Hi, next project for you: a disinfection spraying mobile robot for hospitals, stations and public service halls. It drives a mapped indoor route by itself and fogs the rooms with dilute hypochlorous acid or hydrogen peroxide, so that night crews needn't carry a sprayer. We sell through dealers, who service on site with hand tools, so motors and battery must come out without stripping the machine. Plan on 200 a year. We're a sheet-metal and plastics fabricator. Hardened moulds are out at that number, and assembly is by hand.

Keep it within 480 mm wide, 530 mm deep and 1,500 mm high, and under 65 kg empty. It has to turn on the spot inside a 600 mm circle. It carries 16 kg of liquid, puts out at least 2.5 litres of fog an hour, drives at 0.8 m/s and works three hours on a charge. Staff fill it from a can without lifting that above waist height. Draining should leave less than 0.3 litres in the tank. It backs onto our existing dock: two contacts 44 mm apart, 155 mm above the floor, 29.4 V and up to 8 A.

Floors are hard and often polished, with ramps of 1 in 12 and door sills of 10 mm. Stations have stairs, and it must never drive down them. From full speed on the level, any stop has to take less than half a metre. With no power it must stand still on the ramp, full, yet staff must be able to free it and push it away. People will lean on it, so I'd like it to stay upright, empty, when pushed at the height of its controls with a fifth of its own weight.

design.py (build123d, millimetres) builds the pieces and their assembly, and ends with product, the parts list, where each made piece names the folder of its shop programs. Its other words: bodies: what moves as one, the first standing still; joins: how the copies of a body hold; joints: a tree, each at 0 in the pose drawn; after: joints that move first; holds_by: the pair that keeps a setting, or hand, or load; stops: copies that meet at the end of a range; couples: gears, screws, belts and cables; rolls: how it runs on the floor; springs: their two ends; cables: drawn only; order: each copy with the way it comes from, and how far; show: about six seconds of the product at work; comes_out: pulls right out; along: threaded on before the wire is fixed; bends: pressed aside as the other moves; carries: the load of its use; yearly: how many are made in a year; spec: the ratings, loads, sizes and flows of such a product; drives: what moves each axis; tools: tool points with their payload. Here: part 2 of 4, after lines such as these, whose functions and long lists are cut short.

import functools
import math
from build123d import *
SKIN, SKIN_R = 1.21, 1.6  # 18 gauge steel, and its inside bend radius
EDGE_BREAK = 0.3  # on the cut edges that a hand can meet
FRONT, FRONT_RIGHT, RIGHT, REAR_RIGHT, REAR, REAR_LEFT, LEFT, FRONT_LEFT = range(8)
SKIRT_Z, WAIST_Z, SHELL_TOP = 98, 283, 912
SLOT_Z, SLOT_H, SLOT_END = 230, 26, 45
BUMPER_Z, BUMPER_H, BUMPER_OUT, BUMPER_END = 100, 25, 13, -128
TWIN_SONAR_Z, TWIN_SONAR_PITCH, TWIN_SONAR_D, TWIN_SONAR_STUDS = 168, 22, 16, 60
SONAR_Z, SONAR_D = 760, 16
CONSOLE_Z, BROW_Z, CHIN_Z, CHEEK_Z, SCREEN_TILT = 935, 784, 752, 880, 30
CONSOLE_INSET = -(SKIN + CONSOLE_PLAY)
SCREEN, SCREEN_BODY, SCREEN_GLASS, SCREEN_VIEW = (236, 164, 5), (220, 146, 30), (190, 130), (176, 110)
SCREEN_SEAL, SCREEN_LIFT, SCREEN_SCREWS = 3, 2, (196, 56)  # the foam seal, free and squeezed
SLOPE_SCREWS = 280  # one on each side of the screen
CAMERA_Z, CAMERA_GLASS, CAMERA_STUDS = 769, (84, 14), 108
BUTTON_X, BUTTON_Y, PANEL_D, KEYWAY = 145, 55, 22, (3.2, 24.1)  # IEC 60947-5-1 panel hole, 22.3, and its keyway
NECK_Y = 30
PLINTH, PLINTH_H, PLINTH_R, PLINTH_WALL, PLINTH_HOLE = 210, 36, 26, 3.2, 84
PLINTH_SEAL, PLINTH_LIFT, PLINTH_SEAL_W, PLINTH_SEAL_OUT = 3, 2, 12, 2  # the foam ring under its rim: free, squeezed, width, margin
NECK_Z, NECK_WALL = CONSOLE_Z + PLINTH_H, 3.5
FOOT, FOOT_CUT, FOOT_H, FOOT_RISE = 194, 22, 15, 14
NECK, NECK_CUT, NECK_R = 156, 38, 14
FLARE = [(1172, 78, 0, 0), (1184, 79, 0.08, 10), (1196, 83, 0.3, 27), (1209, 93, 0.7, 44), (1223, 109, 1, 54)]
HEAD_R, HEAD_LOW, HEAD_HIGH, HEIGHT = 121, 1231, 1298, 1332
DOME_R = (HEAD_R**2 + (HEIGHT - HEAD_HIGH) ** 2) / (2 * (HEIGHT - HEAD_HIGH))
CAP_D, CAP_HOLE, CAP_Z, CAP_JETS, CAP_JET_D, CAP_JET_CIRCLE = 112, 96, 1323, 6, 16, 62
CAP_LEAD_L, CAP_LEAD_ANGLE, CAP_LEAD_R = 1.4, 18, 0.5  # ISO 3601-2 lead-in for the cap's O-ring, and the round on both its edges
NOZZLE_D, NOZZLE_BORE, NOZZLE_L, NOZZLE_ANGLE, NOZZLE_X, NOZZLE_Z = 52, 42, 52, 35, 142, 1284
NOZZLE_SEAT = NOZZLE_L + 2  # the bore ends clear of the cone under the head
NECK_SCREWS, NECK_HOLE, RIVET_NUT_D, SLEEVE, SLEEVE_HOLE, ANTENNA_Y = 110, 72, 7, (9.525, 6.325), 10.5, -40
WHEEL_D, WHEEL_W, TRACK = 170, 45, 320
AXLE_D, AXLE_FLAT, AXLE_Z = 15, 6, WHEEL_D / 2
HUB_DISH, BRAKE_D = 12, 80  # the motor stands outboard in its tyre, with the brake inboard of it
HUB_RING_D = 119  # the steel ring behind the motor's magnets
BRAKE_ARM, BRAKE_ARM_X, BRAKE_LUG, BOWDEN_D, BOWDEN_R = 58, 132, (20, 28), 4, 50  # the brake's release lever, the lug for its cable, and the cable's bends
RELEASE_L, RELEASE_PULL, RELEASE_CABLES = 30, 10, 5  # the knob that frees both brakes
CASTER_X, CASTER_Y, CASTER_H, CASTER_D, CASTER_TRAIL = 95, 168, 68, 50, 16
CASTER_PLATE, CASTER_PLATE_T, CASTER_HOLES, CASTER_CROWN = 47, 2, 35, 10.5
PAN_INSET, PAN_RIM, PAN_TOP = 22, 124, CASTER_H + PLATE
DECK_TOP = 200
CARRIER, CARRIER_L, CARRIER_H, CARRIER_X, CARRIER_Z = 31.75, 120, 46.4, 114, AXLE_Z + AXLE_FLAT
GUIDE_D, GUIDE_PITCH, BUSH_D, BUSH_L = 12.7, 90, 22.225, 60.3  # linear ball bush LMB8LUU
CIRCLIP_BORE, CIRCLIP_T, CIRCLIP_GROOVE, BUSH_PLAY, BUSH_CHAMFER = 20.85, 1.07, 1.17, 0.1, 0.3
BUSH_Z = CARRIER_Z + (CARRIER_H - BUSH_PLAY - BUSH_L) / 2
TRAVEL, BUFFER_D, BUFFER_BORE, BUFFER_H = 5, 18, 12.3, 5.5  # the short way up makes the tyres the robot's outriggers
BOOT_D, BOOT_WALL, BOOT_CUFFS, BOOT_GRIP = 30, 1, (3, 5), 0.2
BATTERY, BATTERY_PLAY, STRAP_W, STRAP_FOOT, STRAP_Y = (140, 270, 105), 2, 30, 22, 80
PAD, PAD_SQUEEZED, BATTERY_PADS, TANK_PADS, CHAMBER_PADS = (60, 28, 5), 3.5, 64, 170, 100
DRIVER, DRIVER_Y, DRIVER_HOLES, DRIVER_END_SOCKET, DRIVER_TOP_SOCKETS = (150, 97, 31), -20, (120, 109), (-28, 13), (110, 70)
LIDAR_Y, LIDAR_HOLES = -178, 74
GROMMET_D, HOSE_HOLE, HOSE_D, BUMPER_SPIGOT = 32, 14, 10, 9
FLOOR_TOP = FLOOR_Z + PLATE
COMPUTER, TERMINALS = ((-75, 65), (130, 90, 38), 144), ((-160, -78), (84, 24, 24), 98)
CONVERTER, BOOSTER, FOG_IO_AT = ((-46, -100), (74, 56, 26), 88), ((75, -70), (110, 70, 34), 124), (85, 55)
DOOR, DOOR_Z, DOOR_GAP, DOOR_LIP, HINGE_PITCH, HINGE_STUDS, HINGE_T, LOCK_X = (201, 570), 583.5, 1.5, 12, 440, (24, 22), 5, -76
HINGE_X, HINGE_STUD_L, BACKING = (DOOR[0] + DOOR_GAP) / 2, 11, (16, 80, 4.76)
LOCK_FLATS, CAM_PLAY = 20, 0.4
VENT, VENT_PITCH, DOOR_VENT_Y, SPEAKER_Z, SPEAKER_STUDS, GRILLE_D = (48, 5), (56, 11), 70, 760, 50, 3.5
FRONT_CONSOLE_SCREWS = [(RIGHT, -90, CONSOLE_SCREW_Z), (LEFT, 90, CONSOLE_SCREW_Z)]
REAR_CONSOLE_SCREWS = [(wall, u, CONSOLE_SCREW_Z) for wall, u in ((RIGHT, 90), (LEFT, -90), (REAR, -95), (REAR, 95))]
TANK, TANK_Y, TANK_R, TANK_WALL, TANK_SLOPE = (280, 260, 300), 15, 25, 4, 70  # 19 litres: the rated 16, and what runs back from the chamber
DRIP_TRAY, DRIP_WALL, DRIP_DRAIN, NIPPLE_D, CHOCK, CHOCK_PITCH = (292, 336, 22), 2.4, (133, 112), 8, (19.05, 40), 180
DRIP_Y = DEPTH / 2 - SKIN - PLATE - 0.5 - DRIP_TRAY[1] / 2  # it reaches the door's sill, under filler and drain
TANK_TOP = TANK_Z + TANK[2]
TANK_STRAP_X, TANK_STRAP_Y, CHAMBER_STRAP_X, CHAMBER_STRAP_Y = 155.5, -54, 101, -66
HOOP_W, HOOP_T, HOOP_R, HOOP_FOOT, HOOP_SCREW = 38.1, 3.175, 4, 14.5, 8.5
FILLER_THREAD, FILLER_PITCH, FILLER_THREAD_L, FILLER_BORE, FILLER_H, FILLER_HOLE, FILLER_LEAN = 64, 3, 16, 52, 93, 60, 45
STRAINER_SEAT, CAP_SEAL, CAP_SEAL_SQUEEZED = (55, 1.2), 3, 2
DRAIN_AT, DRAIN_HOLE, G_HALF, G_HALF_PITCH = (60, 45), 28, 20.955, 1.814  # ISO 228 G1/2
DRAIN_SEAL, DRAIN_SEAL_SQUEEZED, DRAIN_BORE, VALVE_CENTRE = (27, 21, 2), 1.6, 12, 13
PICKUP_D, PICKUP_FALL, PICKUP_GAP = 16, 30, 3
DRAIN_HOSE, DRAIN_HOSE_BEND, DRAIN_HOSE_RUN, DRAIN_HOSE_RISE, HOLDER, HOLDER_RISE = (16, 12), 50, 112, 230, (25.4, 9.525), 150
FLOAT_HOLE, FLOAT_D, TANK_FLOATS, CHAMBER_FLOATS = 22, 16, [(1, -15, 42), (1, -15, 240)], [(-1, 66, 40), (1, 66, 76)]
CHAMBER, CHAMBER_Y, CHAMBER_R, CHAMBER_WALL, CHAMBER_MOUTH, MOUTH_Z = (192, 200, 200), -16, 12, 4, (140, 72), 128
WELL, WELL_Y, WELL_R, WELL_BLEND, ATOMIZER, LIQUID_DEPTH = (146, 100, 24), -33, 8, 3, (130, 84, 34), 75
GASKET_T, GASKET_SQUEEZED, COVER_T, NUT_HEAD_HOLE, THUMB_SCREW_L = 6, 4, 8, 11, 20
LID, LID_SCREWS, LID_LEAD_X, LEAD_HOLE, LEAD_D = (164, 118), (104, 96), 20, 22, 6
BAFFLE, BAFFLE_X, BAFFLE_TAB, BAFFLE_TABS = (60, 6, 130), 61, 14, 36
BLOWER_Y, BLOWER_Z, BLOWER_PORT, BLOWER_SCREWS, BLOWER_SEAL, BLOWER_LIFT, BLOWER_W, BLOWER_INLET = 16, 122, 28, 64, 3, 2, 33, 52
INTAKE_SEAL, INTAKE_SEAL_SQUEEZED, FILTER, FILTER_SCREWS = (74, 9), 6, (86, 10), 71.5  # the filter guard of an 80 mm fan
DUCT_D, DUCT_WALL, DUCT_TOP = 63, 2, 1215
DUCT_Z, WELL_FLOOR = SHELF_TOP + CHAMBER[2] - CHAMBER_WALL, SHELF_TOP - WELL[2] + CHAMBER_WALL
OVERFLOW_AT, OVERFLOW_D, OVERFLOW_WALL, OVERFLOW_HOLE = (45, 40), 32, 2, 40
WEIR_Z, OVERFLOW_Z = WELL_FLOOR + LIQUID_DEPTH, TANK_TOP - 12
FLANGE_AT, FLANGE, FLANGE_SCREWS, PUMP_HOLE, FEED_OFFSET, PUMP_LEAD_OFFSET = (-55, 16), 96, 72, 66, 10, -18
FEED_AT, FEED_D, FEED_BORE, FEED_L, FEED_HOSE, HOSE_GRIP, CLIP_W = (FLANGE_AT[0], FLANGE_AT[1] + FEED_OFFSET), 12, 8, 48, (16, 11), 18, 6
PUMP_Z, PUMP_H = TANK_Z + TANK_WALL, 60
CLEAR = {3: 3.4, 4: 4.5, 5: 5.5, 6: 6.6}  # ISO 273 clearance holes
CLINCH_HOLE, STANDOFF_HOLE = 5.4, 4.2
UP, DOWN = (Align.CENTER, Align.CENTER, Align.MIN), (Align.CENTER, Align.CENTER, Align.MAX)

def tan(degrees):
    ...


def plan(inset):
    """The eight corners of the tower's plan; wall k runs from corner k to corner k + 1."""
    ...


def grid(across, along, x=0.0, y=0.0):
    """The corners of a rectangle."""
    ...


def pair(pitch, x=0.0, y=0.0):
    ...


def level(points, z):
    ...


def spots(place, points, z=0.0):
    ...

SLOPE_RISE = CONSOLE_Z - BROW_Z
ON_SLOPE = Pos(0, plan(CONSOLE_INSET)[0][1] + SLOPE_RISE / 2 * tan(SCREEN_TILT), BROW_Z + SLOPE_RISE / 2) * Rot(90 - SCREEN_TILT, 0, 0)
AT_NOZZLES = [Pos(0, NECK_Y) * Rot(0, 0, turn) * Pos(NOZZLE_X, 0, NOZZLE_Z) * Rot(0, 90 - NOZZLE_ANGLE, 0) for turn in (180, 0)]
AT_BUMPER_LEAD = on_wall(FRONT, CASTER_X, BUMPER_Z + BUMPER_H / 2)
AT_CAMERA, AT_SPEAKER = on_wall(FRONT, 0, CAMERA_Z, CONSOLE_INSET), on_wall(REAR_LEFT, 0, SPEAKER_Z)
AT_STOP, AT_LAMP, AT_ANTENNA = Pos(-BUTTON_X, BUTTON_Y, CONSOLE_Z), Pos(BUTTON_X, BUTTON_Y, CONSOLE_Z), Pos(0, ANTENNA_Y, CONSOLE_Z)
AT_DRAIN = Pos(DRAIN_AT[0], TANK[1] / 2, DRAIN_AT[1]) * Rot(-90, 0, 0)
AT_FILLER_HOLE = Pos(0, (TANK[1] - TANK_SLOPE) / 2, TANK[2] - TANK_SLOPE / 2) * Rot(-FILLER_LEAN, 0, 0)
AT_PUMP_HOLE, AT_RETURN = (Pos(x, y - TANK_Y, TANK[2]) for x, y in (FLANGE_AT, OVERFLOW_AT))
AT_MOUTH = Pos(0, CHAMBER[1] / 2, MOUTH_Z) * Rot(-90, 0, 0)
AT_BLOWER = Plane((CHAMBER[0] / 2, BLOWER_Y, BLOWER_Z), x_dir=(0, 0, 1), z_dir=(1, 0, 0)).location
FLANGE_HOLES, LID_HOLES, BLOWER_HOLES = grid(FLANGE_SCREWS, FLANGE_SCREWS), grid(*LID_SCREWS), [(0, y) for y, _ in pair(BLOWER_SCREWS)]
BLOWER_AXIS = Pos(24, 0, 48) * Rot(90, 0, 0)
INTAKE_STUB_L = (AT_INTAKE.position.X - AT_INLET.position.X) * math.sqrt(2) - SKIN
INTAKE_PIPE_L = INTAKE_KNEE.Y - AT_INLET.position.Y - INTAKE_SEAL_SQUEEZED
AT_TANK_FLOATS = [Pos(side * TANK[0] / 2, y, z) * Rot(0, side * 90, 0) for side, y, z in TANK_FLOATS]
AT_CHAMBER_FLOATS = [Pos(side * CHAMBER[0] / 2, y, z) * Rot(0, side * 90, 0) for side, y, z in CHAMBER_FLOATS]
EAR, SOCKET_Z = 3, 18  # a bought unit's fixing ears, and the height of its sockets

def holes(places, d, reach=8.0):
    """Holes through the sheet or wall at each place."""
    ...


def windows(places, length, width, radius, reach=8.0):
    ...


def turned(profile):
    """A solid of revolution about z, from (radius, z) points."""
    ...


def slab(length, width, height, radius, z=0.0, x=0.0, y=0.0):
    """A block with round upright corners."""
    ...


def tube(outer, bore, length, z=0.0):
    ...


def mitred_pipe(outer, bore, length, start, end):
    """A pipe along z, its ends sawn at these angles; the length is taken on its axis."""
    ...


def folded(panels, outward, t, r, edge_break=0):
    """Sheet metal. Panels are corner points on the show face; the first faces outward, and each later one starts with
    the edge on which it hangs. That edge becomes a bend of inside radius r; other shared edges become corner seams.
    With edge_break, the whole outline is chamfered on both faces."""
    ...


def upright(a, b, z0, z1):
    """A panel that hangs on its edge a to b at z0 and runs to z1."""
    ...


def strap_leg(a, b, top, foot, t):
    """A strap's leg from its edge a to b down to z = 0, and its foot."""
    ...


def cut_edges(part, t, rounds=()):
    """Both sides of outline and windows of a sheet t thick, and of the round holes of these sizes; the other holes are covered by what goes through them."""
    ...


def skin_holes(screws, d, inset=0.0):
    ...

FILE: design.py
def make_console(edge_break=EDGE_BREAK):
    """A cap folded from one blank: deck, screen slope, and a skirt all round; its corner seams are welded and dressed before coating, but drawn open"""
    c = plan(CONSOLE_INSET)
    (a, d), (w, b) = c[1], c[2]
    edge, knee = d + SLOPE_RISE * tan(SCREEN_TILT), BROW_Z + (b - d) / tan(SCREEN_TILT)
    panels = [[(*p, CONSOLE_Z) for p in ((-w, edge), (w, edge), *c[3:7])],
              [(w, edge, CONSOLE_Z), (-w, edge, CONSOLE_Z), (-w, b, knee), (-a, d, BROW_Z), (a, d, BROW_Z), (w, b, knee)],
              upright(c[0], c[1], BROW_Z, CHIN_Z)]
    for s in (-1, 1):
        panels.append([(s * a, d, BROW_Z), (s * w, b, knee), (s * w, b, CHEEK_Z), (s * a, d, CHIN_Z)])
        panels.append([(s * w, edge, CONSOLE_Z), (s * w, -b, CONSOLE_Z), (s * w, -b, CHEEK_Z), (s * w, b, CHEEK_Z), (s * w, b, knee)])
    panels += [upright(c[k], c[k + 1], CONSOLE_Z, CHEEK_Z) for k in (REAR_RIGHT, REAR, REAR_LEFT)]
    with BuildPart() as part:
        add(folded(panels, (0, 0, 1), SKIN, SKIN_R))
        windows([ON_SLOPE], SCREEN_BODY[0] + 2, SCREEN_BODY[1] + 2, 4, 3)
        holes(spots(ON_SLOPE, pair(SLOPE_SCREWS)), CLEAR[5], 3)
        windows([AT_CAMERA], CAMERA_GLASS[0] + 0.4, CAMERA_GLASS[1] + 0.4, 3.2, 3)
        holes(spots(AT_CAMERA, pair(CAMERA_STUDS)), 3, 3)
        holes([AT_STOP, AT_LAMP], PANEL_D + 0.3)
        holes([AT_ANTENNA], SONAR_D + 0.3)
        holes([(0, NECK_Y, CONSOLE_Z)], NECK_HOLE)
        holes(level(grid(NECK_SCREWS, NECK_SCREWS, 0, NECK_Y), CONSOLE_Z), CLEAR[5])
        skin_holes(FRONT_CONSOLE_SCREWS + REAR_CONSOLE_SCREWS, CLEAR[5], CONSOLE_INSET)
        if edge_break:
            chamfer(cut_edges(part, SKIN), edge_break)
    return part.part


SCREEN_BACK = SCREEN_LIFT - SCREEN_BODY[2]


def make_screen_clamp():
    """Its foot is screwed to the console, and its flange draws the screen onto the gasket"""
    x, z, h, foot, toe = SCREEN_BODY[0] / 2 + 7, SCREEN_BACK - SKIN, SCREEN_SCREWS[1] / 2 + 12, -2 * SKIN, SLOPE_SCREWS / 2 + 10
    panels = [[(x - 30, -h, z), (x, -h, z), (x, h, z), (x - 30, h, z)], upright((x, -h), (x, h), z, foot),
              [(x, -h, foot), (x, h, foot), (x + 12, h, foot), (toe, h / 3, foot), (toe, -h / 3, foot), (x + 12, -h, foot)]]
    with BuildPart() as part:
        add(folded(panels, (0, 0, -1), SKIN, SKIN_R))
        holes(level(grid(*SCREEN_SCREWS)[2:], z), CLEAR[4], 2)
        holes([(SLOPE_SCREWS / 2, 0, foot)], CLINCH_HOLE, 2)
    return part.part


def make_screen_gasket():
    with BuildPart() as part:
        add(slab(SCREEN[0] - 2, SCREEN[1] - 2, SCREEN_SEAL, 9))
        windows([Pos()], SCREEN_BODY[0] + 2, SCREEN_BODY[1] + 2, 4)
    return part.part


# ---- Plinth, neck and head

def formed_cup(length, width, height, corners, edge, wall=0.0, skirt=0.0):
    """A vacuum-formed cup with 3 degrees of draft, mouth down at z = 0, and a corner radius for each end; with wall, the room inside, which runs on by skirt."""
    grow = skirt * tan(3) - wall
    with BuildPart() as part:
        with BuildSketch(Plane.XY.offset(-skirt)):
            Rectangle(length + 2 * grow, width + 2 * grow)
            fillet(vertices().group_by(Axis.Y)[0], corners[0] + grow)
            fillet(vertices().group_by(Axis.Y)[-1], corners[1] + grow)
        extrude(amount=height - wall + skirt, taper=3)
        fillet(part.edges().group_by(Axis.Z)[-1], edge - wall)
    return part.part


PLINTH_CUP, DRIP_CUP = (PLINTH, PLINTH, PLINTH_H - PLINTH_LIFT, (PLINTH_R, PLINTH_R), 6), (*DRIP_TRAY, (60, 12), 5.5)


def make_plinth():
    with BuildPart() as part:
        add(formed_cup(*PLINTH_CUP))
        add(formed_cup(*PLINTH_CUP, PLINTH_WALL, 1), mode=Mode.SUBTRACT)
        holes([(0, 0, PLINTH_CUP[2])], PLINTH_HOLE)
        holes(level(grid(NECK_SCREWS, NECK_SCREWS), PLINTH_CUP[2]), SLEEVE_HOLE)
    return part.part


def make_plinth_gasket():
    """Keeps what runs off the head out of the cabinet; the neck's sleeves set its squeeze"""
    side, radius = PLINTH + 2 * PLINTH_SEAL_OUT, PLINTH_R + PLINTH_SEAL_OUT
    with BuildPart() as part:
        add(slab(side, side, PLINTH_SEAL, radius))
        windows([Pos()], side - 2 * PLINTH_SEAL_W, side - 2 * PLINTH_SEAL_W, radius - PLINTH_SEAL_W)
    return part.part


def make_neck_sleeve():
    return tube(*SLEEVE, PLINTH_H - 1)


def neck_section(z, half, cut, radius, roundness=0.0, inset=0.0):
    """An eight-sided section with round corners, which roundness blends into a circle."""
    flat, slant, r = half - radius, (2 * half - cut) / math.sqrt(2) - radius, radius - inset
    reach = slant * math.sqrt(2) - flat
    way = lambda degrees: Vector(math.cos(math.radians(degrees)), math.sin(math.radians(degrees)))
    points = []
    for k in range(8):
        corner = (Vector(reach, flat) if k % 2 else Vector(flat, reach)).rotate(Axis.Z, 90 * (k // 2))
        points += [corner + way(45 * k + turn) * r for turn in (0, 22.5, 45)] + [way(45 * k + 45) * ((flat if k % 2 else slant) + r)]
    points = [p * (1 - roundness) + p.normalized() * (half - inset) * roundness + Vector(0, 0, z) for p in points]
    points.append(points[0])
    return Wire([Edge.make_line(points[k], points[k + 2]) if k % 4 and not roundness else Edge.make_three_point_arc(*points[k:k + 3]) for k in range(0, 32, 2)])


@functools.cache
def neck_body(wall):
    """Foot, neck, flare and head as one body that stands on z = 0; with wall, the room inside."""
    sin, cos = (lambda a: math.sin(math.radians(a))), (lambda a: math.cos(math.radians(a)))
    foot = lambda z: neck_section(z, FOOT / 2, FOOT_CUT, NECK_R + 6, inset=wall)
    neck = lambda z: neck_section(z, NECK / 2, NECK_CUT, NECK_R, inset=wall)
    shoulder = NECK_Z + FOOT_H - 0.6 * wall
    flare = [neck_section(z + wall * sin(lean), half, NECK_CUT * 2 * half / NECK, NECK_R * 2 * half / NECK, blend, wall * cos(lean)) for z, half, blend, lean in FLARE]
    z, r, _, lean = FLARE[-1]
    start, rim, centre = (r - wall * cos(lean), z + wall * sin(lean)), HEAD_R - wall, HEIGHT - DOME_R
    dome = lambda x: (x, centre + math.sqrt((DOME_R - wall) ** 2 - x**2))
    crown = math.sqrt((DOME_R - wall) ** 2 - (CAP_Z - wall - centre) ** 2)
    with BuildPart() as head:
        with BuildSketch(Plane.XZ):
            with BuildLine():
                Polyline(dome(crown), (0, CAP_Z - wall), (0, start[1]), start, (rim, HEAD_LOW + wall * tan(lean / 2)), dome(rim))
                ThreePointArc(dome(rim), dome((rim + crown) / 2), dome(crown))
            make_face()
            fillet(vertices().group_by(Axis.X)[-1], 6 - wall)
        revolve(axis=Axis.Z)
    with BuildPart() as part:
        add(Solid.make_loft([foot(NECK_Z + wall), foot(shoulder), neck(shoulder + FOOT_RISE), neck(FLARE[0][0])], ruled=True))
        fillet(part.edges().group_by(Axis.Z)[0], 6 - wall)
        add(Solid.make_loft(flare))
        add(head.part)
    return Pos(0, 0, -NECK_Z) * part.part


def cap_seat():
    """The room of the cap's seat below the crown at z = 0: a bore whose mouth opens in a cone with rounded edges."""
    r, mouth = CAP_HOLE / 2, CAP_HOLE / 2 + CAP_LEAD_L * tan(CAP_LEAD_ANGLE)
    with BuildPart() as part:
        with BuildSketch(Plane.XZ):
            Polygon((0, -2 * NECK_WALL), (r, -2 * NECK_WALL), (r, -CAP_LEAD_L), (mouth, 0), (CAP_D / 2, 0), (CAP_D / 2, 1), (0, 1), align=None)
            fillet(vertices().filter_by(lambda v: 0 < v.X < CAP_D / 2 and v.Y > -NECK_WALL), CAP_LEAD_R)
        revolve(axis=Axis.Z)
    return part.part


def make_neck_and_head():
    """One hollow moulding: the head shares the fog among its outlets, and the foot gathers what condenses."""
    with BuildPart() as part:
        add(neck_body(0))
        add(neck_body(NECK_WALL), mode=Mode.SUBTRACT)
        add(Pos(0, 0, CAP_Z - NECK_Z) * cap_seat(), mode=Mode.SUBTRACT)
        holes([(0, 0)], NECK_HOLE)
        holes(grid(NECK_SCREWS, NECK_SCREWS), RIVET_NUT_D)
        holes([Pos(0, -NECK_Y, -NECK_Z) * nozzle for nozzle in AT_NOZZLES], NOZZLE_D + 0.1, NOZZLE_SEAT)
    return part.part


CAP_SPIGOT, CAP_SKIRT, CAP_BORE, CAP_FLOOR = CAP_HOLE - 0.4, 7, CAP_HOLE - 10, 1
CAP_RING, CAP_GROOVE_D, CAP_GROOVE_W = (92, 2), 92.6, 2.65  # squeezed 15%
CAP_RING_Z = -(CAP_LEAD_L + NECK_WALL) / 2  # in the middle of the bore that is left below the lead-in


def cap_spigot_profile():
    r, root, low, high = CAP_SPIGOT / 2, CAP_GROOVE_D / 2, CAP_RING_Z - CAP_GROOVE_W / 2, CAP_RING_Z + CAP_GROOVE_W / 2
    return [(r - 0.8, -CAP_SKIRT), (r, 2 - CAP_SKIRT), (r, low), (root, low), (root, high), (r, high), (r, 0), (CAP_D / 2, 0)]


def make_head_cap():
    """Completes the dome, and lets the upward plume out through a ring of jets. Its O-ring holds it with some 40 N; a finger in a jet lifts it."""
    dome = lambda x: (x, HEIGHT - CAP_Z - DOME_R + math.sqrt(DOME_R**2 - x**2))
    with BuildPart() as part:
        with BuildSketch(Plane.XZ):
            with BuildLine():
                Polyline(dome(0), (0, CAP_FLOOR), (CAP_BORE / 2, CAP_FLOOR), (CAP_BORE / 2, -CAP_SKIRT), *cap_spigot_profile(), dome(CAP_D / 2))
                ThreePointArc(dome(CAP_D / 2), dome(CAP_D / 4), dome(0))
            make_face()
        revolve(axis=Axis.Z)
        holes(PolarLocations(CAP_JET_CIRCLE / 2, CAP_JETS).local_locations, CAP_JET_D, 12)
    return part.part


def make_nozzle():
    r, bore = NOZZLE_D / 2, NOZZLE_BORE / 2
    return turned([(bore, -NOZZLE_L), (r - 1, -NOZZLE_L), (r, 1 - NOZZLE_L), (r, -1), (r - 1, 0), (bore + 1, 0), (bore, -1)])


# ---- Fog unit

def vessel(size, radius, wall=0.0, slope=0.0):
    """A rotomoulded box with round edges, its upper rear edge cut back by slope; with wall, the room inside."""
    with BuildPart() as part:
        with Locations((0, 0, wall)):
            Box(*(s - 2 * wall for s in size), align=UP)
        if slope:
            chamfer(part.edges().group_by(Axis.Z)[-1].sort_by(Axis.Y)[-1], slope - wall * (2 - math.sqrt(2)))
        fillet(part.edges(), radius - wall)
    return part.part


def tank_body(wall):
    return vessel(TANK, TANK_R, wall, TANK_SLOPE)


def make_tank():
    """Shut all round; it breathes through the overflow pipe."""
    with BuildPart() as part:
        add(tank_body(0))
        add(tank_body(TANK_WALL), mode=Mode.SUBTRACT)
        holes([AT_PUMP_HOLE], PUMP_HOLE)
        holes(spots(AT_PUMP_HOLE, FLANGE_HOLES), RIVET_NUT_D)
        holes([AT_RETURN], OVERFLOW_HOLE)
        holes([AT_FILLER_HOLE], FILLER_HOLE)
        holes([AT_DRAIN], DRAIN_HOLE)
        holes(AT_TANK_FLOATS, FLOAT_HOLE)
    return part.part


def make_drip_tray():
    with BuildPart() as part:
        add(formed_cup(*DRIP_CUP))
        add(formed_cup(*DRIP_CUP, DRIP_WALL, 1), mode=Mode.SUBTRACT)
        holes([(DRIP_DRAIN[0], DRIP_Y - DRIP_DRAIN[1], DRIP_TRAY[2])], NIPPLE_D, 4)
    return part.part


def make_tray_chock():
    """Welded to the drip tray's floor, behind the tank."""
    with BuildPart() as part:
        Box(CHOCK[0], CHOCK[1], CHOCK[0], align=(Align.CENTER, Align.MIN, Align.MIN))
    return part.part


def hoop(x, height):
    """A strap on two feet, which presses a vessel of that height down through two pads."""
    s, top = HOOP_W / 2, height + PAD_SQUEEZED + HOOP_T
    legs = [panel for k in (-1, 1) for panel in strap_leg((k * x, -s), (k * x, s), top, (k * HOOP_FOOT, 0), HOOP_T)]
    with BuildPart() as part:
        add(folded([[(-x, -s, top), (x, -s, top), (x, s, top), (-x, s, top)], *legs], (0, 0, 1), HOOP_T, HOOP_R))
        holes(pair(2 * (x + HOOP_SCREW)), CLEAR[4], 4)
    return part.part


def make_tank_strap():
    return hoop(TANK_STRAP_X, TANK_TOP - FLOOR_TOP)


def make_chamber_strap():
    return hoop(CHAMBER_STRAP_X, CHAMBER[2])


def filler_profile():
    r, spigot, end = FILLER_THREAD / 2, FILLER_HOLE / 2 - 0.1, FILLER_H - FILLER_THREAD_L
    return [(spigot - 0.5, -TANK_WALL), (spigot, 0.5 - TANK_WALL), (spigot, 0), (r + 5, 0), (r + 5, 4), (r, 4),
            (r, end - 6), (r - 2.2, end - 6), (r - 2.2, end), (r, end), (r, FILLER_H - 2), (r - 2, FILLER_H)]


def filler_bore():
    r, seat = STRAINER_SEAT[0] / 2, FILLER_H - STRAINER_SEAT[1]
    return [(r, FILLER_H), (r, seat), (FILLER_BORE / 2, seat), (FILLER_BORE / 2, -TANK_WALL)]


def make_filler_neck():
    """Spin-welded to the flat of the tank's slope, it leans out to the door; M64 x 3, with a seat for the strainer below the sealing face."""
    return turned([*filler_profile(), *filler_bore()])


FILLER_CAP_D, FILLER_CAP_DEPTH, FILLER_CAP_TOP, FILLER_RELIEF = 76, 20, 4, 5


def make_filler_cap():
    """M64 x 3."""
    r, bore = FILLER_CAP_D / 2, FILLER_THREAD / 2
    return turned([(0, 0), (bore + 0.3, 0), (bore + 0.3, -FILLER_RELIEF), (bore, -FILLER_RELIEF), (bore, -FILLER_CAP_DEPTH), (r - 1, -FILLER_CAP_DEPTH), (r, 1 - FILLER_CAP_DEPTH),
                   (r, FILLER_CAP_TOP - 1.5), (r - 1.5, FILLER_CAP_TOP), (0, FILLER_CAP_TOP)])


def make_cap_gasket():
    """Pushed in past the cap's thread, which keeps it there."""
    return tube(FILLER_THREAD + 1, FILLER_BORE - 4, CAP_SEAL, -CAP_SEAL)


DRAIN_BOSS_D, DRAIN_BOSS_H, DRAIN_NOSE, DRAIN_THREAD_Z, DRAIN_PILOT, DRAIN_PILOT_Z = 38, 12, 10, -2, 19.5, -6
PICKUP_L = (DRAIN_AT[1] - TANK_WALL - PICKUP_GAP) / math.sin(math.radians(PICKUP_FALL))
PICKUP = (PICKUP_D, DRAIN_BORE, PICKUP_L, -PICKUP_FALL, 90 - PICKUP_FALL)
HOSE_STANDS_OFF = DRAIN_BOSS_H + DRAIN_SEAL_SQUEEZED + VALVE_CENTRE


def make_drain_boss():
    """Welded into the tank with the pickup pipe on its nose; G1/2."""
    r, spigot = DRAIN_BOSS_D / 2, DRAIN_HOLE / 2 - 0.1
    return turned([(DRAIN_BORE / 2, -DRAIN_NOSE), (spigot - 0.5, -DRAIN_NOSE), (spigot, 0.5 - DRAIN_NOSE), (spigot, 0), (r, 0), (r, DRAIN_BOSS_H - 1), (r - 1, DRAIN_BOSS_H),
                   (G_HALF / 2, DRAIN_BOSS_H), (G_HALF / 2, DRAIN_THREAD_Z), (DRAIN_PILOT / 2, DRAIN_THREAD_Z), (DRAIN_PILOT / 2, DRAIN_PILOT_Z), (DRAIN_BORE / 2, DRAIN_PILOT_Z)])


def make_pickup_pipe():
    """Its mouth lies level, just over the tank's floor: with the hose hung outside, it siphons all but 0.2 litres."""
    return mitred_pipe(*PICKUP)


HOLDER_SEAT, HOLDER_MOUTH = DRAIN_HOSE[0] - 0.4, DRAIN_HOSE[0] - 3


def make_hose_holder():
    """Welded to the tank; the drain hose clips into it."""
    with BuildPart() as part:
        with BuildSketch():
            Rectangle(HOLDER[0], HOSE_STANDS_OFF + 9, align=(Align.CENTER, Align.MIN))
            with Locations((0, HOSE_STANDS_OFF)):
                Circle(HOLDER_SEAT / 2, mode=Mode.SUBTRACT)
                Rectangle(HOLDER_MOUTH, 10, align=(Align.CENTER, Align.MIN), mode=Mode.SUBTRACT)
        extrude(amount=HOLDER[1])
    return part.part


def chamber_body(wall):
    """The chamber with the atomizer's well; with wall, the room inside."""
    round_the_well = lambda p: abs(p.Z - wall) < 0.01 and abs(p.X) < WELL[0] / 2 + 1 and abs(p.Y - WELL_Y) < WELL[1] / 2 + 1
    with BuildPart() as part:
        add(vessel(CHAMBER, CHAMBER_R, wall))
        add(Pos(0, WELL_Y, -WELL[2]) * vessel((*WELL[:2], 2 * WELL[2]), WELL_R, wall))
        fillet(part.edges().filter_by(lambda edge: round_the_well(edge.center())), WELL_BLEND + wall)
    return part.part


CHAMBER_PIPES = [((x, y - CHAMBER_Y), d) for (x, y), d in ((OVERFLOW_AT, OVERFLOW_D), (FEED_AT, FEED_D))]


def make_fog_chamber():
    """The atomizer stands in the well, and lifts out through the mouth; no screw goes through below the liquid."""
    with BuildPart() as part:
        add(chamber_body(0))
        add(chamber_body(CHAMBER_WALL), mode=Mode.SUBTRACT)
        windows([AT_MOUTH], *CHAMBER_MOUTH, CHAMBER_R, 6)
        holes([(0, NECK_Y - CHAMBER_Y, CHAMBER[2])], DUCT_D + 0.2)
        for place, d in CHAMBER_PIPES:
            holes([place], d)
        holes([AT_BLOWER], BLOWER_PORT)
        holes(spots(AT_MOUTH, LID_HOLES) + spots(AT_BLOWER, BLOWER_HOLES), RIVET_NUT_D, 5)
        holes(AT_CHAMBER_FLOATS, FLOAT_HOLE)
    return part.part


def make_chamber_gasket():
    with BuildPart() as part:
        add(slab(*LID, GASKET_T, 12))
        windows([Pos()], *CHAMBER_MOUTH, CHAMBER_R)
        holes(LID_HOLES, NUT_HEAD_HOLE)
    return part.part


def make_chamber_lid():
    """Faces the door, and comes off by hand; the atomizer's plug passes the hole for its lead."""
    with BuildPart() as part:
        add(slab(*LID, COVER_T, 12))
        holes(LID_HOLES, CLEAR[6], 12)
        holes([(LID_LEAD_X, 0)], LEAD_HOLE, 12)
        with Locations([(BAFFLE_X, y) for y, _ in pair(BAFFLE_TABS)]):
            Box(BAFFLE[1] + 0.3, BAFFLE_TAB + 0.3, COVER_T, align=UP, mode=Mode.SUBTRACT)
    return part.part


def make_guide_plate():
    """Spreads the blower's air over the liquid before it reaches the duct, and keeps splashes from the blower."""
    with BuildPart() as part:
        with BuildSketch():
            Rectangle(BAFFLE[0], BAFFLE[2], align=(Align.CENTER, Align.MAX))
            fillet(vertices().group_by(Axis.Y)[0], 10)
            with Locations(pair(BAFFLE_TABS)):
                Rectangle(BAFFLE_TAB, COVER_T, align=(Align.CENTER, Align.MIN))
        extrude(amount=BAFFLE[1])
    return part.part


DUCT_WEEP, WEEP_D = NECK_Z + NECK_WALL + 5 - DUCT_Z, 5


def make_fog_duct():
    """Two weep holes take the condensate back from the neck's foot."""
    with BuildPart() as part:
        add(tube(DUCT_D, DUCT_D - 2 * DUCT_WALL, DUCT_TOP - DUCT_Z))
        holes([Pos(0, 0, DUCT_WEEP) * Rot(0, 90, 0)], WEEP_D, DUCT_D)
    return part.part


def make_overflow_pipe():
    """Its mouth is the weir that holds the level over the atomizer."""
    return tube(OVERFLOW_D, OVERFLOW_D - 2 * OVERFLOW_WALL, WEIR_Z - OVERFLOW_Z)


def make_feed_pipe():
    """One through the pump's flange, and one flush with the chamber's floor, so that the chamber empties through the pump once that stops."""
    return tube(FEED_D, FEED_BORE, FEED_L)


def make_pump_flange():
    """Shuts the pump's opening in the tank; it comes off by hand, and draws the pump out on its hose."""
    with BuildPart() as part:
        add(slab(FLANGE, FLANGE, COVER_T, 12))
        holes(FLANGE_HOLES, CLEAR[6], 12)
        holes([(0, FEED_OFFSET)], FEED_D + 0.2, 12)
        holes([(0, PUMP_LEAD_OFFSET)], LEAD_HOLE, 12)
    return part.part


def make_pump_gasket():
    with BuildPart() as part:
        add(slab(FLANGE, FLANGE, GASKET_T, 12))
        holes([(0, 0)], PUMP_HOLE)
        holes(FLANGE_HOLES, NUT_HEAD_HOLE)
    return part.part


def blower_flange(thickness, screw_holes):
    with BuildPart() as part:
        add(slab(42, BLOWER_SCREWS + 20, thickness, 6))
        holes([(0, 0)], BLOWER_PORT)
        holes(BLOWER_HOLES, screw_holes)
    return part.part


def make_blower_gasket():
    return blower_flange(BLOWER_SEAL, NUT_HEAD_HOLE)


INTAKE_MITRE = 22.5
INTAKE_PIPE, INTAKE_STUB = ((DUCT_D, DUCT_D - 2 * DUCT_WALL, length, 0, INTAKE_MITRE) for length in (INTAKE_PIPE_L, INTAKE_STUB_L))


def make_intake_pipe():
    """Brings the blower its air from outside, so that no fog is drawn through the cabinet."""
    return mitred_pipe(*INTAKE_PIPE)


def make_intake_stub():
    return mitred_pipe(*INTAKE_STUB)


def make_intake_flange():
    with BuildPart() as part:
        add(slab(FILTER[0], FILTER[0], COVER_T, 6))
        holes([(0, 0)], DUCT_D + 0.2, 12)
        holes(grid(FILTER_SCREWS, FILTER_SCREWS), CLEAR[4], 12)
    return part.part


def make_intake_gasket():
    """Stuck on the blower; the intake pipe presses into it as the rear shell goes on."""
    return tube(INTAKE_SEAL[0], BLOWER_INLET, INTAKE_SEAL[1])

# ---- Bought: 6.5 inch hub motor with brake, z outward along its axle

def make_hub_axle():
    inner = CARRIER_X + CARRIER / 2 - TRACK / 2 - HUB_DISH
    with BuildPart() as part:
        add(turned([(3.5, inner - CARRIER - 1), (AXLE_D / 2, inner - CARRIER - 1), (AXLE_D / 2, inner), (8.5, inner), (8.5, -9), (12, -9), (12, 8), (8.5, 8), (8.5, 18), (0, 18), (0, -4), (3.5, -4)]))
        with Locations((AXLE_FLAT, 0, inner)):
            Box(5, 20, 40, align=(Align.MIN, Align.CENTER, Align.MAX), mode=Mode.SUBTRACT)
    return part.part


@functools.cache
def make_hub_stator():
    with BuildPart() as part:
        add(turned([(12, -4), (30, -4), (30, -10), (36, -10), (36, 10), (30, 10), (30, 4), (12, 4)]))
        with PolarLocations(43.5, 27):
            Box(17, 5, 20)
        with PolarLocations(52.7, 27):
            Box(2.2, 10, 20)
    return part.part


def make_hub_winding():
    with BuildPart() as part:
        add(tube(102, 74, 28, -14))
        add(make_hub_stator(), mode=Mode.SUBTRACT)
    return part.part


def make_hub_magnets():
    """Thirty magnets, 2 thick, on the steel ring that carries their flux; drawn as one piece"""
    with BuildPart() as part:
        add(tube(HUB_RING_D, 109, 20, -10))
        with PolarLocations(54.5, 30):
            Box(4, 1, 22, mode=Mode.SUBTRACT)
    return part.part


def make_hub_drum():
    w, r = WHEEL_W / 2, HUB_RING_D / 2
    rim = [(62, w), (67, w - HUB_DISH), (67, -w - HUB_DISH), (64, -w - HUB_DISH), (64, -w)]
    return turned([(0, w), *rim, (61, -w), (61, 4 - w), (r, 4 - w), (r, 18), (21.5, 18), (21.5, 8), (17.5, 8), (17.5, 18), (14, 18), (14, 19), (0, 19)])


def make_hub_cover():
    w = WHEEL_W / 2
    return turned([(14, -26), (21.5, -26), (21.5, -w), (61, -w), (61, 4 - w), (21.5, 4 - w), (21.5, -9), (17.5, -9), (17.5, -19), (14, -19)])


def make_tyre():
    with BuildPart() as part:
        add(tube(WHEEL_D, 134, WHEEL_W, -WHEEL_W / 2))
        fillet(part.edges().filter_by(GeomType.CIRCLE).group_by(SortBy.RADIUS)[-1], 9)
    return part.part


def make_hub_bearing_inner():
    return tube(23, 17, 10)  # 6003-2RS, without its balls


def make_hub_bearing_outer():
    return tube(35, 23.1, 10)


def make_hub_seal():
    return turned([(8.5, -25.5), (14, -25.5), (14, -20.5), (12.5, -20.5), (12.5, -24), (8.5, -24)])


def make_hub_encoder_ring():
    return tube(50, 43, 4, -14)


def make_hub_encoder_board():
    return tube(70, 52, 1.6, -11.6)


BRAKE_ARM_Z = BRAKE_ARM_X - TRACK / 2 - HUB_DISH


def make_hub_brake():
    """Keyed to the axle. Its springs clamp the disc until its coil or its lever lifts them; a lug on each side takes a cable's sheath. Drawn without its inside"""
    z, (near, far) = BRAKE_ARM_Z, BRAKE_LUG
    with BuildPart() as part:
        add(turned([(8.5, z - 2), (15, z - 2), (15, z - 1.05), (12, z - 1.05), (12, z + 1.05), (BRAKE_D / 2, z + 1.05), (BRAKE_D / 2, -28), (8.5, -28)]))
        with Locations([(BRAKE_ARM + 3.5, y, z + 3.2) for y, _ in pair(near + far)]):
            for length, thickness in ((36, 2), (7, 6.4)):
                Box(length, far - near, thickness, align=(Align.MAX, Align.CENTER, Align.MAX))
        holes([Pos(BRAKE_ARM, 0, z) * Rot(90, 0, 0)], BOWDEN_D + 0.2, far)
    return part.part


def make_hub_brake_disc():
    return turned([(21.5, -27.7), (BRAKE_D / 2 - 2, -27.7), (BRAKE_D / 2 - 2, -25.7), (26, -25.7), (26, -WHEEL_W / 2), (21.5, -WHEEL_W / 2)])


def make_hub_brake_lever():
    with BuildPart() as part:
        with BuildSketch(Plane.XY.offset(BRAKE_ARM_Z)):
            Circle(18)
            Rectangle(BRAKE_ARM + 3.5, 8, align=(Align.MIN, Align.CENTER))
            Circle(12.04, mode=Mode.SUBTRACT)
        extrude(amount=1, both=True)
    return part.part


# ---- Bought: suspension

def make_guide_bush():
    """Greased, with a wiper at each end; drawn without its balls"""
    r, bore = BUSH_D / 2 - 0.01, GUIDE_D / 2 + 0.02
    with BuildPart() as part:
        add(turned([(bore + 0.5, 0), (r - 0.5, 0), (r, 0.5), (r, BUSH_L - 0.5), (r - 0.5, BUSH_L), (bore + 0.5, BUSH_L), (bore, BUSH_L - 0.5), (bore, 0.5)]))
        for z in (CARRIER_Z - BUSH_PLAY - CIRCLIP_GROOVE, CARRIER_Z + CARRIER_H):
            add(tube(BUSH_D + 1, CIRCLIP_BORE, CIRCLIP_GROOVE, z - BUSH_Z), mode=Mode.SUBTRACT)
    return part.part


def make_guide_boot():
    """One fold, stretched over the lower buffer and the bush's end: it keeps the tyre's spray off the post."""
    foot, head, gap = BUFFER_D / 2 - BOOT_GRIP, BUSH_D / 2 - BOOT_GRIP, BUSH_Z - PAN_TOP
    inside = [(foot, 0), (foot, BOOT_CUFFS[0]), (BOOT_D / 2 - BOOT_WALL, (BOOT_CUFFS[0] + gap) / 2), (head, gap), (head, gap + BOOT_CUFFS[1])]
    return turned(inside + [(r + BOOT_WALL, z) for r, z in inside[::-1]])


def make_circlip():
    lugs = pair(6.4, 0, CIRCLIP_BORE / 2 + 2)
    with BuildPart() as part:
        with BuildSketch():
            Circle(CIRCLIP_BORE / 2 + 2.4)
            with Locations(lugs):
                Circle(2)
                Circle(0.65, mode=Mode.SUBTRACT)
            Circle(CIRCLIP_BORE / 2, mode=Mode.SUBTRACT)
            Rectangle(2.6, BUSH_D, align=(Align.CENTER, Align.MIN), mode=Mode.SUBTRACT)
        extrude(amount=CIRCLIP_T)
    return part.part


# ---- Bought: plate caster, z = 0 at its top

def make_caster_plate():
    with BuildPart() as part:
        add(slab(CASTER_PLATE, CASTER_PLATE, CASTER_PLATE_T, 5, -CASTER_PLATE_T))
        add(turned([(0, -1), (17, -1), (17, 0.1 - CASTER_CROWN), (5, 0.1 - CASTER_CROWN), (5, -14.9), (9, -14.9), (9, -16.9), (0, -16.9)]))
        holes(grid(CASTER_HOLES, CASTER_HOLES), 5.3)
    return part.part


CASTER_AXLE = Pos(0, CASTER_TRAIL, CASTER_D / 2 - CASTER_H) * Rot(0, 90, 0)


def make_caster_fork():
    z = CASTER_D / 2 - CASTER_H
    with BuildPart() as part:
        with BuildSketch(Plane.YZ):
            Polygon((-18, -CASTER_CROWN), (-18, -16), (CASTER_TRAIL - 7, z - 4), (CASTER_TRAIL + 8, z), (20, -CASTER_CROWN), align=None)
            with Locations((CASTER_TRAIL, z)):
                Circle(8.5)
        extrude(amount=20, both=True)
        with Locations((0, 0, -14.8)):
            Box(35, 90, 60, align=DOWN, mode=Mode.SUBTRACT)
        holes([(0, 0, -12)], 10.1, 4)
        holes([CASTER_AXLE], 8, 25)
    return part.part


def make_caster_axle():
    return turned([(0, -26), (5, -26), (7, -24), (7, -20), (4, -20), (4, 20), (7, 20), (7, 24), (5, 26), (0, 26)])


def make_caster_wheel():
    with BuildPart() as part:
        add(tube(CASTER_D, 8.1, 34, -17))
        fillet(part.edges().filter_by(GeomType.CIRCLE).group_by(SortBy.RADIUS)[-1], 6)
    return part.part


# ---- Bought: electrics

def cased_unit(size, screws, sockets=(), fins=0):
    """A case on a base plate with screw holes; sockets are (x, y, z, length, width, height) blocks."""
    reach = [max(size[k], 2 * max(abs(s[k]) for s in screws) + 11) for k in (0, 1)]
    with BuildPart() as part:
        add(slab(*reach, EAR, 3))
        add(slab(*size, 3))
        holes(screws, CLEAR[4])
        if fins:
            with Locations((0, 0, size[2])):
                with GridLocations((size[0] - 14) / fins, 1, fins, 1):
                    Box(4, size[1] + 2, 8, mode=Mode.SUBTRACT)
        for x, y, z, *block in sockets:
            with Locations((x, y, z)):
                Box(*block)
    return part.part


def make_battery():
    with BuildPart() as part:
        add(slab(*BATTERY, 6))
        with Locations((-48, BATTERY[1] / 2, 50), (48, BATTERY[1] / 2, 50)):
            Box(20, 16, 12)
    return part.part


def make_wheel_driver():
    """In its ends: the motors with their brakes, the supply, the bumper and the cliff sensors; on top: the stair sensors, the stop button and RS-485."""
    ends = [(k * DRIVER[0] / 2, y, z, 12, length, 12) for k in (-1, 1) for y, z, length in ((-DRIVER_Y, 22, 40), (*DRIVER_END_SOCKET, 20))]
    return cased_unit(DRIVER, grid(*DRIVER_HOLES), ends + [(x, y, DRIVER[2] - 4, 20, 14, 12) for x, y in grid(*DRIVER_TOP_SOCKETS)], 12)


def make_computer():
    _, size, pitch = COMPUTER
    return cased_unit(size, pair(pitch), [(x, k * size[1] / 2, SOCKET_Z, 14, 10, 9) for k in (-1, 1) for x in (-45, -15, 15, 45)] + [(50, -28, size[2] - 4, 14, 10, 10)], 12)


def make_terminal_block():
    _, size, pitch = TERMINALS
    return cased_unit(size, pair(pitch), [(x, -size[1] / 2, SOCKET_Z, 10, 10, 10) for x in (-30, -10, 10, 30)])


def make_converter():
    _, size, pitch = CONVERTER
    return cased_unit(size, pair(pitch), [(-15, k * size[1] / 2, SOCKET_Z, 14, 8, 9) for k in (-1, 1)], 7)


def make_atomizer_supply():
    _, size, pitch = BOOSTER
    return cased_unit(size, pair(pitch), [(x, k * size[1] / 2, SOCKET_Z, 16, 10, 10) for x, k in ((-35, -1), (-35, 1), (35, 1))], 10)


def make_lidar_base():
    with BuildPart() as part:
        add(slab(LIDAR_HOLES + 12, 16, EAR, 6))
        add(turned([(0, 0), (30, 0), (30, 16), (28, 18), (5, 18), (5, 26), (0, 26)]))
        holes(pair(LIDAR_HOLES), CLEAR[4])
        with Locations((0, 30, 9)):
            Box(14, 10, 8)
    return part.part


def make_lidar_head():
    with BuildPart() as part:
        add(turned([(5.05, 18.1), (27, 18.1), (26, 38), (23, 41), (0, 41), (0, 26.1), (5.05, 26.1)]))
        holes([Pos(x, -26, SLOT_Z - DECK_TOP) * Rot(90, 0, 0) for x in (-8, 8)], 10, 5)
    return part.part


def make_bumper():
    """A switching edge on an adhesive back, round the front and both facets; its lead leaves by a rubber spigot."""
    ring = lambda inset: [(plan(inset)[7][0], BUMPER_END), *(plan(inset)[k] for k in (7, 0, 1, 2)), (plan(inset)[2][0], BUMPER_END)]
    with BuildPart() as part:
        with BuildSketch(Plane.XY.offset(BUMPER_Z)):
            Polygon(*ring(-BUMPER_OUT), align=None)
            fillet(vertices().filter_by(lambda v: v.Y < BUMPER_END - 1), BUMPER_OUT + SKIN + SKIN_R)
        extrude(amount=BUMPER_H)
        fillet(part.edges().filter_by(Plane.XY).filter_by(lambda e: e.center().Y < BUMPER_END - 1), 9)
        with BuildSketch():
            Polygon(*plan(0), align=None)
            fillet(vertices(), SKIN + SKIN_R)
        extrude(amount=WAIST_Z, mode=Mode.SUBTRACT)
        add(AT_BUMPER_LEAD * rod(7.6, BUMPER_SPIGOT + 1, -BUMPER_SPIGOT))
    return part.part


def make_twin_sonar():
    with BuildPart() as part:
        add(slab(TWIN_SONAR_STUDS + 10, 22, 2, 3, -SKIN - 2))
        add(slab(46, 22, 12, 2, -SKIN - 12))
        for x, _ in pair(TWIN_SONAR_PITCH):
            add(Pos(x, 0) * turned([(0, -SKIN), (TWIN_SONAR_D / 2, -SKIN), (TWIN_SONAR_D / 2, 1.5), (TWIN_SONAR_D / 2 - 1.5, 1.5), (TWIN_SONAR_D / 2 - 1.5, 0.8), (0, 0.8)]))
        holes(pair(TWIN_SONAR_STUDS), CLEAR[3])
    return part.part


def panel_part(thread, length, head):
    """A part for a round panel hole: a head of (radius, z) points above z = 0, and a threaded body with its plug below."""
    return turned([(0, -length - 8), (5, -length - 8), (5, -length), (thread / 2, -length), (thread / 2, 0), *head])


def make_sonar():
    return panel_part(SONAR_D, 18, [(9.5, 0), (9, 1.5), (6, 1.5), (6, 1), (0, 1)])


def make_cliff_sensor():
    """Looks out of the pan's flare at the floor 110 to 180 ahead of the casters, and trips at a drop of 20: for edges met at a crawl or in a turn"""
    return panel_part(SONAR_D, 18, [(9.5, 0), (9.5, 1), (8.5, 2), (0, 2)])


def make_stair_sensor():
    """Looks down through the scanner's slot at the floor 570 ahead of the casters and 100 outside the tyre, and trips at a drop of 80"""
    return panel_part(SONAR_D, 18, [(9.5, 0), (9.5, 2), (6, 2), (6, 1.5), (0, 1.5)])


def make_dock_camera():
    """Reads the mark on the dock"""
    return panel_part(SONAR_D, 18, [(10, 0), (10, 2), (7, 4), (4, 4), (4, 3), (0, 3.5)])


def make_service_socket():
    """The pump's lead and the atomizer's part here, just inside the door"""
    return panel_part(SONAR_D, 12, [(10, 0), (10, 3), (6, 3), (6, 14), (0, 14)])


def make_antenna():
    return panel_part(SONAR_D, 12, [(20, 0), (20, 8), (16, 13), (0, 14)])


def make_key_switch():
    with BuildPart() as part:
        add(panel_part(PANEL_D, 26, [(14, 0), (14, 3), (12, 5), (0, 5)]))
        Box(KEYWAY[0] - 0.2, KEYWAY[1] - PANEL_D / 2 - 0.4, 1, align=(Align.CENTER, Align.MIN, Align.MAX))
        with Locations((0, 0, 5)):
            Box(2, 10, 8, mode=Mode.SUBTRACT)
    return part.part


def make_release_body():
    """The sheaths of both brakes' cables stand on its back; its detent and its contact aren't drawn"""
    with BuildPart() as part:
        add(turned([(0, -RELEASE_L), (PANEL_D / 2, -RELEASE_L), (PANEL_D / 2, 0), (14, 0), (14, 2), (12, 4), (6, 4), (6, 4 - RELEASE_L), (0, 4 - RELEASE_L)]))
        holes([(0, y, -RELEASE_L) for y, _ in pair(RELEASE_CABLES)], BOWDEN_D + 0.2)
    return part.part


def make_release_knob():
    return turned([(0, 4 - RELEASE_L), (5.95, 4 - RELEASE_L), (5.95, 14), (15, 17), (15, 20), (13, 22), (0, 22)])


STOP_TRAVEL = 4


def make_stop_switch():
    return panel_part(PANEL_D, 36, [(15, 0), (15, 6), (13, 8), (8, 8), (8, -1), (0, -1)])


def make_stop_button():
    with BuildPart() as part:
        add(turned([(0, STOP_TRAVEL - 1), (7.95, STOP_TRAVEL - 1), (7.95, 8 + STOP_TRAVEL), (17, 8 + STOP_TRAVEL), (18, 15), (18, 30), (0, 30)]))
        fillet(part.edges().group_by(Axis.Z)[-1], 10)
    return part.part


def make_lamp_base():
    return panel_part(PANEL_D, 22, [(21, 0), (21, 14), (0, 14)])


def make_lamp_dome():
    with BuildPart() as part:
        with Locations((0, 0, 14)):
            Cylinder(20.5, 24, align=UP)
        fillet(part.edges().group_by(Axis.Z)[-1], 15)
    return part.part


def make_screen_case():
    with BuildPart() as part:
        add(slab(*SCREEN, 10, SCREEN_LIFT))
        fillet(part.edges().group_by(Axis.Z)[-1], 2.5)
        add(slab(*SCREEN_BODY, 4, SCREEN_BACK))
        add(slab(*SCREEN_GLASS, 3, 2, SCREEN_LIFT + SCREEN[2] - 3), mode=Mode.SUBTRACT)
        holes(level(grid(*SCREEN_SCREWS), SCREEN_BACK), 4, 10)
        add(slab(30, 14, 6, 2, SCREEN_BACK - 6, -60, -20))
    return part.part


def make_screen_frame():
    with BuildPart() as part:
        add(slab(*SCREEN_GLASS, 0.8, 2, SCREEN_LIFT + SCREEN[2] - 1.8))
        windows([Pos(0, 5, SCREEN_LIFT)], *SCREEN_VIEW, 1)
    return part.part


def make_screen_panel():
    return slab(SCREEN_GLASS[0] - 4, SCREEN_GLASS[1] - 4, 1.2, 1, SCREEN_LIFT + SCREEN[2] - 3)


def make_depth_camera():
    with BuildPart() as part:
        add(slab(CAMERA_STUDS + 10, 20, 2, 3, -SKIN - 2))
        add(slab(92, 20, 22, 4, -SKIN - 22))
        add(slab(*CAMERA_GLASS, SKIN, 3, -SKIN))
        holes(pair(CAMERA_STUDS), CLEAR[3])
    return part.part


def make_speaker():
    with BuildPart() as part:
        add(slab(SPEAKER_STUDS + 10, SPEAKER_STUDS + 10, 2, 5, -SKIN - 2))
        add(turned([(0, -2), (25, -2), (25, -5), (15, -14), (15, -24), (0, -24)]))
        add(turned([(0, 0), (22, 0), (22, -3), (8, -10), (0, -8)]), mode=Mode.SUBTRACT)
        holes(grid(SPEAKER_STUDS, SPEAKER_STUDS), CLEAR[3])
    return part.part


# ---- Bought: fog unit

def make_atomizer():
    with BuildPart() as part:
        add(slab(*ATOMIZER, 10))
        with Locations((0, 0, ATOMIZER[2])):
            with GridLocations(38, 38, 3, 2):
                Cylinder(15, 6)
                Cylinder(10, 8, mode=Mode.SUBTRACT)
    return part.part


def make_blower():
    """Its flange is at z = 0; the scroll stands above the outlet, and so drains into the chamber."""
    with BuildPart() as part:
        add(blower_flange(EAR, CLEAR[5]))
        with Locations((0, 0, EAR)):
            Box(36, BLOWER_W, 45, align=UP)
        with Locations(BLOWER_AXIS):
            Cylinder(44, BLOWER_W)
            Cylinder(42, BLOWER_W - 4, mode=Mode.SUBTRACT)
            with Locations((0, 0, 16)):
                Cylinder(BLOWER_INLET / 2, 6, mode=Mode.SUBTRACT)
            with Locations((0, 0, -14.5)):
                Cylinder(14, 14, align=UP)
        holes([(0, 0, 14)], BLOWER_PORT, 24)
    return part.part


def make_air_filter():
    """A louvred guard whose cover snaps off; the foam mat behind it isn't drawn"""
    with BuildPart() as part:
        add(slab(FILTER[0], FILTER[0], FILTER[1], 6))
        fillet(part.edges().group_by(Axis.Z)[-1], 2)
        holes([(0, 0)], FILTER[0] - 8, FILTER[1] - 2)
        windows(GridLocations(1, 8, 1, 7).local_locations, 54, 5.5, 3, FILTER[1] + 1)
        with Locations(level(grid(FILTER_SCREWS, FILTER_SCREWS), FILTER[1])):
            CounterBoreHole(CLEAR[4] / 2, 4.5, FILTER[1] - EAR)
    return part.part


def make_blower_impeller():
    with BuildPart() as part:
        add(turned([(14.05, -13), (36, -13), (36, -11.5), (17, -11.5), (17, 2), (0, 2), (0, -0.4), (14.05, -0.4)]))
        with Locations((0, 0, -11.5)):
            with PolarLocations(31.5, 20):
                Box(8, 1, 23, rotation=(0, 0, 25), align=UP)
    return part.part


def make_pump():
    """Stands on the tank's floor and draws through the slots in its foot."""
    r = FEED_D / 2
    barb = [(r, 40), (r, PUMP_H - 7), (r + 0.4, PUMP_H - 7), (r - 0.6, PUMP_H), (FEED_BORE / 2, PUMP_H)]
    with BuildPart() as part:
        add(turned([(6, 0), (20, 0), (22, 2), (22, 38), (20, 40), *barb, (FEED_BORE / 2, 8), (6, 8)]))
        with PolarLocations(14, 4):
            Box(20, 6, 5, align=UP, mode=Mode.SUBTRACT)
    return part.part


def make_hose_clip():
    r = FEED_HOSE[0] / 2
    with BuildPart() as part:
        add(tube(2 * r + 3, 2 * r - 0.6, CLIP_W))
        with Locations((r + 2.5, 0)):
            Box(4, 9, CLIP_W, align=UP)
    return part.part


def make_drain_hose():
    """Stowed upright behind the door; let down over the sill, it ends 160 below the tank's floor."""
    with BuildPart() as part:
        with BuildLine() as way:
            FilletPolyline((0, 0, 0), (0, 0, DRAIN_HOSE_RUN), (0, -DRAIN_HOSE_RISE, DRAIN_HOSE_RUN), radius=DRAIN_HOSE_BEND)
        with BuildSketch():
            Circle(DRAIN_HOSE[0] / 2)
            Circle(DRAIN_HOSE[1] / 2, mode=Mode.SUBTRACT)
        sweep(path=way.wire())
    return part.part


def make_float_switch():
    """Goes in from outside, swells its rubber sleeve in the wall, and catches behind it with a barb."""
    r = FLOAT_D / 2
    return turned([(0, 14), (6, 14), (6, 9), (14, 9), (14, 2), (r, 2), (r, -6.2), (r + 0.8, -6.2), (r, -10), (5, -13), (5, -20), (r - 1, -20), (r - 1, -54), (0, -56)])


def make_strainer():
    """Its mesh is drawn as a closed wall"""
    r, rim = FILLER_BORE / 2 - 0.2, STRAINER_SEAT[0] / 2 - 0.2
    return turned([(r - 0.6, 1), (rim, 1), (rim, 0), (r, 0), (r - 4, -70), (0, -70), (0, -69.4), (r - 4.6, -69.4)])


AT_HOSE_TAIL = Pos(-18, 0, VALVE_CENTRE) * Rot(0, -90, 0)


def make_drain_valve():
    """An angle valve with a barbed hose tail, which swivels to point along the tank."""
    r = DRAIN_HOSE[1] / 2
    with BuildPart() as part:
        add(turned([(0, -12), (G_HALF / 2, -12), (G_HALF / 2, 0), (13.5, 0), (13.5, 2 * VALVE_CENTRE), (0, 2 * VALVE_CENTRE)]))
        add(AT_HOSE_TAIL * turned([(0, -9), (r + 3, -9), (r + 3, 0), (r, 0), (r, 13), (r + 0.5, 13), (r - 0.5, 20), (0, 20)]))
        add(rod(DRAIN_BORE, VALVE_CENTRE + 18, -12), mode=Mode.SUBTRACT)
        holes([AT_HOSE_TAIL], 9, 20)
        with Locations(Pos(0, -12, VALVE_CENTRE) * Rot(90, 0, 0)):
            Cylinder(6, 6, align=UP)
            Cylinder(3, 13.2, align=UP)
            add(rod(9, 1.5, 13.2))
    return part.part


def make_drain_lever():
    with BuildPart() as part:
        add(slab(38, 12, 7, 5, 0.1, 12))
        holes([(0, 0)], 6.1)
    return part.part


def make_tray_nipple():
    return turned([(2.5, 1), (5.5, 1), (5.5, 0), (4, 0), (4, -10), (3.5, -18), (2.5, -18)])


def grommet(hole, bore, wall, lip=2.0):
    """Sits in a wall from z = 0 to wall."""
    r = hole / 2
    return turned([(bore / 2, -2), (r + 3, -2), (r + 3, 0), (r, 0), (r, wall), (r + lip, wall), (r + lip - 1, wall + 2), (bore / 2, wall + 2)])


def make_hinge_leaf(side):
    """One leaf of a surface hinge with two blind M4 studs; the fixed one (side 1) holds the pin."""
    with BuildPart() as part:
        with Locations((0, -HINGE_T, 0)):
            Box(20, HINGE_T, 40, align=(Align.MIN if side > 0 else Align.MAX, Align.MIN, Align.CENTER))
        Cylinder(HINGE_T + 0.4, 40, mode=Mode.SUBTRACT)
        for z, h in ((-15, 10), (15, 10)) if side > 0 else ((0, 19.8),):
            with Locations((0, 0, z)):
                Cylinder(HINGE_T - 0.5, h)
                Box(8, HINGE_T - 0.5, h, align=(Align.MIN if side > 0 else Align.MAX, Align.MAX, Align.CENTER))
        Cylinder(2 if side > 0 else 2.04, 40, mode=Mode.ADD if side > 0 else Mode.SUBTRACT)
        with Locations(*[Pos(side * HINGE_STUDS[0] / 2, -HINGE_T, z) * Rot(90, 0, 0) for z, _ in pair(HINGE_STUDS[1])]):
            Cylinder(2, HINGE_STUD_L, align=UP)
    return part.part


CAM_Z = -DOOR_LIP - SKIN - CAM_PLAY - 2


def make_lock_body():
    """Two flats keep it from turning in the door."""
    with BuildPart() as part:
        add(turned([(6.05, 3), (12, 3), (13.5, 1.5), (13.5, 0), (PANEL_D / 2, 0), (PANEL_D / 2, CAM_Z + 2.1), (6.05, CAM_Z + 2.1)]))
        with Locations(pair(LOCK_FLATS + 4)):
            Box(4, PANEL_D, -CAM_Z, align=DOWN, mode=Mode.SUBTRACT)
    return part.part


def make_lock_barrel():
    with BuildPart() as part:
        add(turned([(0, 4), (8, 4), (8, 3.05), (6, 3.05), (6, CAM_Z + 2), (0, CAM_Z + 2)]))
        add(slab(6, 6, 1.8, 0.5, CAM_Z + 0.2))
        holes([(0, 0, CAM_Z)], 4, 10)
        with Locations((0, 0, 4)):
            Box(2, 8, 10, mode=Mode.SUBTRACT)
    return part.part


def make_lock_cam():
    with BuildPart() as part:
        add(slab(39, 16, 2, 5, CAM_Z, 11.5))
        chamfer(part.edges().group_by(Axis.Z)[-1], 0.8)
        add(slab(6.1, 6.1, 2, 0.5, CAM_Z), mode=Mode.SUBTRACT)
    return part.part


# ---- Standard parts

def hexagon(across, height, z=0.0):
    with BuildPart() as part:
        with BuildSketch(Plane.XY.offset(z)):
            RegularPolygon(across / 2, 6, major_radius=False)
        extrude(amount=height)
    return part.part


def cap_screw(d, length):
    """ISO 4762."""
    head, key = {4: (7, 3), 5: (8.5, 4), 6: (10, 5)}[d]
    with BuildPart() as part:
        add(turned([(0, -length), (d / 2 - 0.5, -length), (d / 2, 0.5 - length), (d / 2, 0), (head / 2, 0), (head / 2, d - 0.5), (head / 2 - 0.5, d), (0, d)]))
        add(hexagon(key, d, d * 0.45), mode=Mode.SUBTRACT)
    return part.part
